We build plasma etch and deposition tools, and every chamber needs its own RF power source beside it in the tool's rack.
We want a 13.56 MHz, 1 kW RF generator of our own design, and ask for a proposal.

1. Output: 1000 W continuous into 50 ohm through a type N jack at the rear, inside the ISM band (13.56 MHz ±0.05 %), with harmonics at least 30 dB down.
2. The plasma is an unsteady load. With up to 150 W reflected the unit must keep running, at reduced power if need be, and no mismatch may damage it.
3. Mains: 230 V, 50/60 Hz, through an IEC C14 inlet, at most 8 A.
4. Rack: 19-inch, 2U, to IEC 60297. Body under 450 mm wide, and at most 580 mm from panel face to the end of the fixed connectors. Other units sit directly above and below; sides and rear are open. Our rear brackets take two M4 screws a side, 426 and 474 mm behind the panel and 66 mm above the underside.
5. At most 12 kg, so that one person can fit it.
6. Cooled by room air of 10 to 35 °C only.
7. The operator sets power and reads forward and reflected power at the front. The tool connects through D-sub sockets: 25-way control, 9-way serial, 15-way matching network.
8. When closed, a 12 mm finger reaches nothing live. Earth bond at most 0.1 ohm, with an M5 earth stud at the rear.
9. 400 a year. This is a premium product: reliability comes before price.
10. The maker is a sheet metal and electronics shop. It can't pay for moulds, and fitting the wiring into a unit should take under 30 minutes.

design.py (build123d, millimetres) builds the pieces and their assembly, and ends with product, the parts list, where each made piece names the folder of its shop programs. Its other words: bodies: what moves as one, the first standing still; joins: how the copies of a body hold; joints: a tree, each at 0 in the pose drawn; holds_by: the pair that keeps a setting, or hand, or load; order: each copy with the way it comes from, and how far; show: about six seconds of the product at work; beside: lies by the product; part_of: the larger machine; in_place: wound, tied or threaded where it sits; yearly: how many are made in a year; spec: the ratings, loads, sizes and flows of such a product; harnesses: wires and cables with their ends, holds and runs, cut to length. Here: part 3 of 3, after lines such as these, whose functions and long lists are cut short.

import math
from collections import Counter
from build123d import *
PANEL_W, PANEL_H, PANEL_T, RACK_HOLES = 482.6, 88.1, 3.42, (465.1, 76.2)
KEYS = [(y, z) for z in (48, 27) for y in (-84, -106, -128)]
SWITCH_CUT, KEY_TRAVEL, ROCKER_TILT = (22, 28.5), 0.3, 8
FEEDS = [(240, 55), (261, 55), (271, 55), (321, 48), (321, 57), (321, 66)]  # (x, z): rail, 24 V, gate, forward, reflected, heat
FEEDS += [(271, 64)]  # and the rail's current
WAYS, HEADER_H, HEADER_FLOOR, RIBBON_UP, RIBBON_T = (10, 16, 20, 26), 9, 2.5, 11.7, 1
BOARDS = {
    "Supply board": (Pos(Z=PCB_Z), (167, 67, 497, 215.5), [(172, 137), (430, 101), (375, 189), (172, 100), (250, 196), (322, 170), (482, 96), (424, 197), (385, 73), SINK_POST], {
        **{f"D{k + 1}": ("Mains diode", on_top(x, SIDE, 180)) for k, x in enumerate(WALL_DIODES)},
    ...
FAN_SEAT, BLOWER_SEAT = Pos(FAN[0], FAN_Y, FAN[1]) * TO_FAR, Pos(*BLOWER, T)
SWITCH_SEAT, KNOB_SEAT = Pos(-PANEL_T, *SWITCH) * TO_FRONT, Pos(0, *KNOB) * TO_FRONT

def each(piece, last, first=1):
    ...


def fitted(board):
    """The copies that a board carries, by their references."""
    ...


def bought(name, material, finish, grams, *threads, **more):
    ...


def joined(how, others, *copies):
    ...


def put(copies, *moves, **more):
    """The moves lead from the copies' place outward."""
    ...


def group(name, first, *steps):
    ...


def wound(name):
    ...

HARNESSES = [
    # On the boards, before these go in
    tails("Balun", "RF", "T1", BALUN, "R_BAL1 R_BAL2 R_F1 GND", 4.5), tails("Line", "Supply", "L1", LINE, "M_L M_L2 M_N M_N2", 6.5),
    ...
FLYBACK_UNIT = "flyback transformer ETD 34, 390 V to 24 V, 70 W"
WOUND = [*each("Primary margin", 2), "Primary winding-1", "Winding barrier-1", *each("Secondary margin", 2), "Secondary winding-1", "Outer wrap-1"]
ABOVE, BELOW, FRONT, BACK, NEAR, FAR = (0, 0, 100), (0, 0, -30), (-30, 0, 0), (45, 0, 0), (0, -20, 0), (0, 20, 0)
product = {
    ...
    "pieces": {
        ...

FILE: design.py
        "Boost core": bought("coated sendust ring core 57.2 x 35.6 x 28 (a stack of two), permeability 60, AL 150 nH", "powder core iron", "dark grey epoxy", 240),
        "Output core": bought("coated sendust ring core 39.9 x 24.1 x 14.5, permeability 90, AL 121 nH", "powder core iron", "dark grey epoxy", 63),
        "Line core": bought("coated MnZn ferrite ring core 38 x 22 x 15, permeability 5000, AL 8200 nH", "ferrite", "#5a5e66 ceramic", 53),
        "Balun core": bought("coated NiZn ferrite ring core 40 x 24 x 16, permeability 125, AL 200 nH", "ferrite", "#5a5e66 ceramic", 60),
        "Pot core": bought("ferrite core half PM 62/49, N87, ungapped, AL 9200 nH", "ferrite", "#5a5e66 ceramic", 140),
        "Bulk capacitor": bought("electrolytic capacitor 150 uF 450 V, 18 x 50", "aluminium", "aluminium", 18),
        "Rail capacitor": bought("snap-in electrolytic capacitor 680 uF 250 V, 35 x 30", "aluminium", "aluminium", 40),
        "Bobbin": bought("coil former PM 62", "PBT", "black plastic", 12),
        "Flyback bobbin": bought(FLYBACK_UNIT, "copper", "dark grey plastic", 35), "Flyback core": bought(FLYBACK_UNIT, "ferrite", "#d8d860 plastic", 40),
        **{f"Header {ways}": bought(f"box header, {ways} ways, 2.54 mm", "PBT", "light grey plastic", ways / 6) for ways in WAYS},
    },
    "bodies": {"frame": ["Chassis-1"], "fan": ["Fan rotor-1"], "blower": ["Blower wheel-1", "Blower hub-1"], "knob": ["Encoder shaft-1", "Knob-1"],
               "rocker": ["Switch rocker-1"], **{key: [key] for key in each("Key button", 6)}},
    "joins": [
        # Self-clinching parts are drawn at their holes' size; pressing makes the sheet flow into their grooves
        *joined("press", ["Chassis-1"], *each("Clinch nut", 16), *each("Floor standoff", 22), *each("Sink standoff", 4), *each("Stud", 16), *each("Blower stud", 3),
                *each("Earth stud", 2), *each("Bracket nut", 4), "Ground stud-1"),
        *joined("press", ["Front panel-1"], *each("Panel stud", 6), *each("Panel standoff", 8), "Earth stud-3"),
        # Self-adhesive; the spreader and the RF transistors lie on thermal grease, which is left out
        *joined("glue", ["Chassis-1"], *each("Tie mount", 7), "Narrow ribbon clip-1", "Insulating film-1", "Clip pad-1"),
        *joined("glue", ["Partition-1"], "Tie mount-8", *each("Wide ribbon clip", 4)), ["Edge trim-1", "Deflector-1", "glue"],
        *joined("glue", ["Supply heat sink-1"], *each("Thermal pad", 2), "Clip pad-2"),
        *joined("glue", ["Chassis-1", "Partition-1", "RF bulkhead-1", "RF shield-1"], *each("Long finger strip", 2), *each("Short finger strip", 2)),
        # Toroids are bonded to their boards, and their tails soldered; between winding and core or bobbin, glue is varnish
        *[[copy, name + "-1", "glue" if "winding" in copy else "solder"] for name in BOARDS for copy in fitted(name[:-6]).values() if copy != "Bobbin-1"],
        *[[f"{name} winding-1", f"{name} core-1", "glue"] for name in ("Boost", "Output", "Balun")],
        *joined("glue", ["Line core-1"], "Line winding-1", "Line separator-1"),
        *joined("glue", ["Bobbin-1"], *WOUND[:4], "Pot core-1"),
        *joined("glue", ["Winding barrier-1"], *WOUND[4:7]), ["Outer wrap-1", "Secondary winding-1", "glue"],
        *joined("glue", ["Capacitor guard-1"], *each("Bulk capacitor", 8)),
        *joined("snap", ["Supply heat sink-1"], *each("Saddle clip", 4)),
        ["Mains switch-1", "Front panel-1", "snap"],
        # Knob and plug have no interference: they are pushed on, and their own springs and contacts grip
        ["Knob-1", "Encoder shaft-1", "press"], ["Switch plug-1", "Mains switch-1", "press"],
    ],
    "joints": [
        {"name": "fan", "type": "hinge", "on": "frame", "moves": "fan", "at": FAN_SEAT.position, "axis": [0, 1, 0]},
        {"name": "blower", "type": "hinge", "on": "frame", "moves": "blower", "at": BLOWER_SEAT.position, "axis": [0, 0, -1]},
        {"name": "knob", "type": "hinge", "on": "frame", "moves": "knob", "at": KNOB_SEAT.position, "axis": [1, 0, 0], "holds_by": ["Encoder shaft-1", "Encoder body-1"]},
        {"name": "mains", "type": "hinge", "on": "frame", "moves": "rocker", "at": (SWITCH_SEAT * Pos(Z=1.1)).position, "axis": [0, 1, 0],
         "range": [0, 2 * ROCKER_TILT], "holds_by": ["Switch rocker-1", "Mains switch-1"]},
        *[{"name": f"key {n}", "type": "slide", "on": "frame", "moves": f"Key button-{n}", "at": [0, *at], "axis": [1, 0, 0], "range": [0, KEY_TRAVEL]}
          for n, at in enumerate(KEYS, 1)],
    ],
    "harnesses": HARNESSES,
    "order": [
        {"put": ["Chassis-1"]},
        *[put(each("Clinch nut", 9)[row], (0, 0, -5), way, ABOVE) for row, way in [(slice(0, 6, 2), FAR), (slice(1, 6, 2), NEAR), (slice(6, 9), FRONT)]],
        put(each("Clinch nut", 15, 10), FRONT), put(["Clinch nut-16", *each("Tie mount", 7), "Narrow ribbon clip-1"]),
        put(each("Bracket nut", 2), FAR, ABOVE), put(each("Bracket nut", 4, 3), NEAR, ABOVE),
        put([*each("Floor standoff", 22), *each("Sink standoff", 4), *each("Stud", 10), *each("Blower stud", 3), "Earth stud-2"], BELOW),
        put(each("Stud", 14, 11), FAR), put("Ground stud-1", (-40, 0, 0), ABOVE), put(["Earth stud-1", *each("Stud", 16, 15)], BACK),
        *[put("Ground " + part, BACK) for part in ("nut-1", "washer-1", "washer-2", "lock washer-1", "nut-2")],
        # RF bay; its wires go in before the plate and the shield
        put("RF heat sink-1", (-5, 0, 0), (0, 0, 25), (-9, 12, 0), ABOVE), put("RF bulkhead-1", (0, 14, 0), ABOVE),
        put(each("Sink screw", 4)), put("Rear screw-1", BACK), put("Thermostat-1", (0, 0, 5), FAR, ABOVE), put(each("Thermostat screw", 2)),
        put(["Heat spreader-1", *each("RF spacer", 7)]),
        wound("Balun"), group("RF", "RF board-1", put("@Balun"), put(each("RF coil", 4))), put("@RF"),
        put(each("Return strap", 2), (0, 0, 1), (-5, 0, 0), (-8, 2, 8), ABOVE), put(each("Lock washer", 19, 13)), put(each("RF screw", 7)),
        *[put(each(part, 12, 11), (-14, 0, 0), ABOVE) for part in ("Lock washer", "Nut")],
        put(each("RF transistor", 2)), put(each("Lock washer", 4)), put(each("Sink screw", 8, 5)),
        put(["Blower base-1", "Blower wheel-1", "Blower hub-1"]), put([*each("Blower nut", 3), *each("Plate post", 4)]),
        group("plate", "Blower plate-1", put("Inlet ring-1", BELOW), put(each("Rivet", 8))),
        put("@plate", (0, 0, 10), (0, 14, 0), ABOVE), put(each("Plate screw", 4)),
        group("partition", "Partition-1", put([*each("Feedthrough", len(FEEDS)), "Grommet-1"], FAR), put(each("Feedthrough nut", len(FEEDS)), NEAR),
              put(["Tie mount-8", *each("Wide ribbon clip", 4)], FAR)),
        put("@partition", (0, 0, 4.7), (0, 11.5, 0), (-13, 0, 0), ABOVE), put(each("Nut", 5)),
        put("N jack-1", BACK), put(each("Rear screw", 5, 2), BACK),
        put("Long finger strip-1", FAR, ABOVE), put(["Long finger strip-2", "Short finger strip-1", *each("Shield post", 4)]),
        group("shield", "RF shield-1", put("Short finger strip-2", BELOW)), put("@shield", (0, 0, 1.5), (-11, 11, 0), ABOVE), put(each("Shield screw", 4)),
        # Supplies
        wound("Boost"), wound("Output"),
        group("Line", "Line core-1", put("Line separator-1"), {"put": ["Line winding-1"], "in_place": "wound"}),
        group("transformer", "Bobbin-1", *[{"put": [layer], "in_place": "wound"} for layer in WOUND],
              put("Pot core-1", BELOW), put("Pot core-2")),
        group("supply", "Supply board-1", put("Supply heat sink-1"), put(each("Bar screw", 2), BELOW), put([*each("Thermal pad", 2), "Clip pad-2"]),
              *[put(part, FAR, ABOVE) for part in ("Sink sensor-1", "Lock washer-10", "Bar screw-3")],
              put([*each("Mains diode", 4), *each("Power transistor", 3), *each("Fast diode", 3)]),
              put(each("Lock washer", 6, 5), FAR, ABOVE), put(each("Diode screw", 2), FAR, ABOVE), put(each("Saddle clip", 4)),
              put("Thermostat-2"), put(each("Thermostat screw", 4, 3)),
              put("@Boost"), put("@Output"), put("@Line"), put("@transformer"), put("Core strap-1"), put("Core rod-1"),
              put("Core washer-1"), put("Core nut-1"), put("Core washer-2", BELOW), put("Core nut-2", BELOW),
              put([*each("Bulk capacitor", 8), "Rail terminal-1", "Header 10-1"])),
        put("Fan spacer-1", NEAR, ABOVE), put(["Fan frame-1", "Fan rotor-1"], NEAR, ABOVE),
        *[put(f"Fan nut-{n}", (0, -10, 0), (x, 0, 0), ABOVE) for n, x in ((1, -12), (2, 12))], put(each("Fan screw", 2) + each("Fan tapping screw", 2), FAR),
        put("Insulating film-1", (0, 0, 12), (-10, -12, 0), ABOVE), put("Clip pad-1", (-14, -14, 0), ABOVE),
        put("@supply", (0, 0, 8), (-11, -14, 0), ABOVE), put(each("Lock washer", 29, 20)), put(each("Board screw", 10)),
        put(each("Wall clip", 4), (0, -5, 0), (0, 0, 16), (-12, -10, 0), ABOVE), put(each("Nut", 10, 7), NEAR, FRONT, ABOVE),
        # The mains loom is tied down while the auxiliary board is still out
        put("Mains inlet-1", (60, 0, 0)), put(each("Rear screw", 7, 6), BACK), *[put(f"Earth {part}-1", FRONT, ABOVE) for part in ("lug", "washer", "nut")],
        group("deflector", "Deflector-1", put("Edge trim-1", (8, 0, -8), NEAR)),
        put("@deflector"), put("Nut-6"), put("Fan nut-3"), put("Deflector screw-1", NEAR, ABOVE),
        group("auxiliary", "Auxiliary board-1", put([*fitted("Auxiliary").values(), "Flyback core-1"])), put("@auxiliary", (0, 0, 3), (0, 8, 0), ABOVE),
        group("interface", "Interface board-1", put(list(fitted("Interface").values()))), put("@interface", (-7, 0, 0), (0, 0, 3), FRONT, ABOVE),
        put(each("Lock washer", 40, 30)), put(each("Board screw", 21, 11)),
        put(["Serial port-1", "Match port-1"], FRONT, ABOVE), put(each("Jack screw", 6), BACK),
        # Front panel
        group("control", "Control board-1", put(list(fitted("Control").values())[:3], BACK), put(fitted("Control")["J4"], FRONT)),
        group("keys", "Key board-1", put(fitted("Key")["J1"], BACK), put([*each("Key switch", 6), *each("Key button", 6)], FRONT)),
        group("front", "Front panel-1", put([*each("Panel stud", 6), *each("Panel standoff", 8), "Earth stud-3"], FRONT),
              put(["Display board-1", "Display bezel-1", "Display screen-1"], BACK), put(each("Stack post", 4), BACK), put("@control", BACK), put("@keys", BACK),
              put(each("Panel screw", 8), BACK), put(["Encoder body-1", "Encoder shaft-1"], BACK), put("Encoder nut-1", FRONT), put("Knob-1", FRONT),
              put(["Mains switch-1", "Switch rocker-1"], FRONT), *[put(f"Earth {part}-3", BACK) for part in ("lug", "washer", "nut")]),
        put("@front", (-60, 0, 0)),
        *[put(each(f"Panel {part}", n + 2, n), (14, 0, 0), (0, y, 0), ABOVE) for part in ("washer", "nut") for n, y in ((1, 9), (4, -9))],
        # Harness
        put("Earth lug-2", (0, 0, 15), (0, -5, 0), ABOVE), put("Earth washer-2"), put("Earth nut-2"),
        put("Switch plug-1", (12, 0, 0), ABOVE), put("Capacitor guard-1"), put(each("Rail lug", 3)), put(each("Lock washer", 9, 7)), put(each("Rail screw", 3)),
        put(["Cover-1", *each("Cover screw", 9)]),
    ],
    "show": [{"move": {"mains": 2 * ROCKER_TILT}, "seconds": 0.5}, {"light": True, "seconds": 0.5},
             {"move": {"fan": 720, "blower": 720, "knob": 180}, "seconds": 2, "steady": True},
             {"move": {"fan": 900, "blower": 900, "key 1": KEY_TRAVEL}, "seconds": 0.5, "steady": True},
             {"move": {"fan": 1800, "blower": 1800, "key 1": 0}, "seconds": 2.5, "steady": True}],
    "part_of": "plasma etch or deposition tool",
    "beside": ["Cover-1", *each("Cover screw", 9)],
    "spec": {"size": [None, None, PANEL_H], "volts": 230, "watts": 1500,  # from the mains
             "mates": [["Front panel-1", "rack 19"], ["N jack-1", "N jack"]]},
}
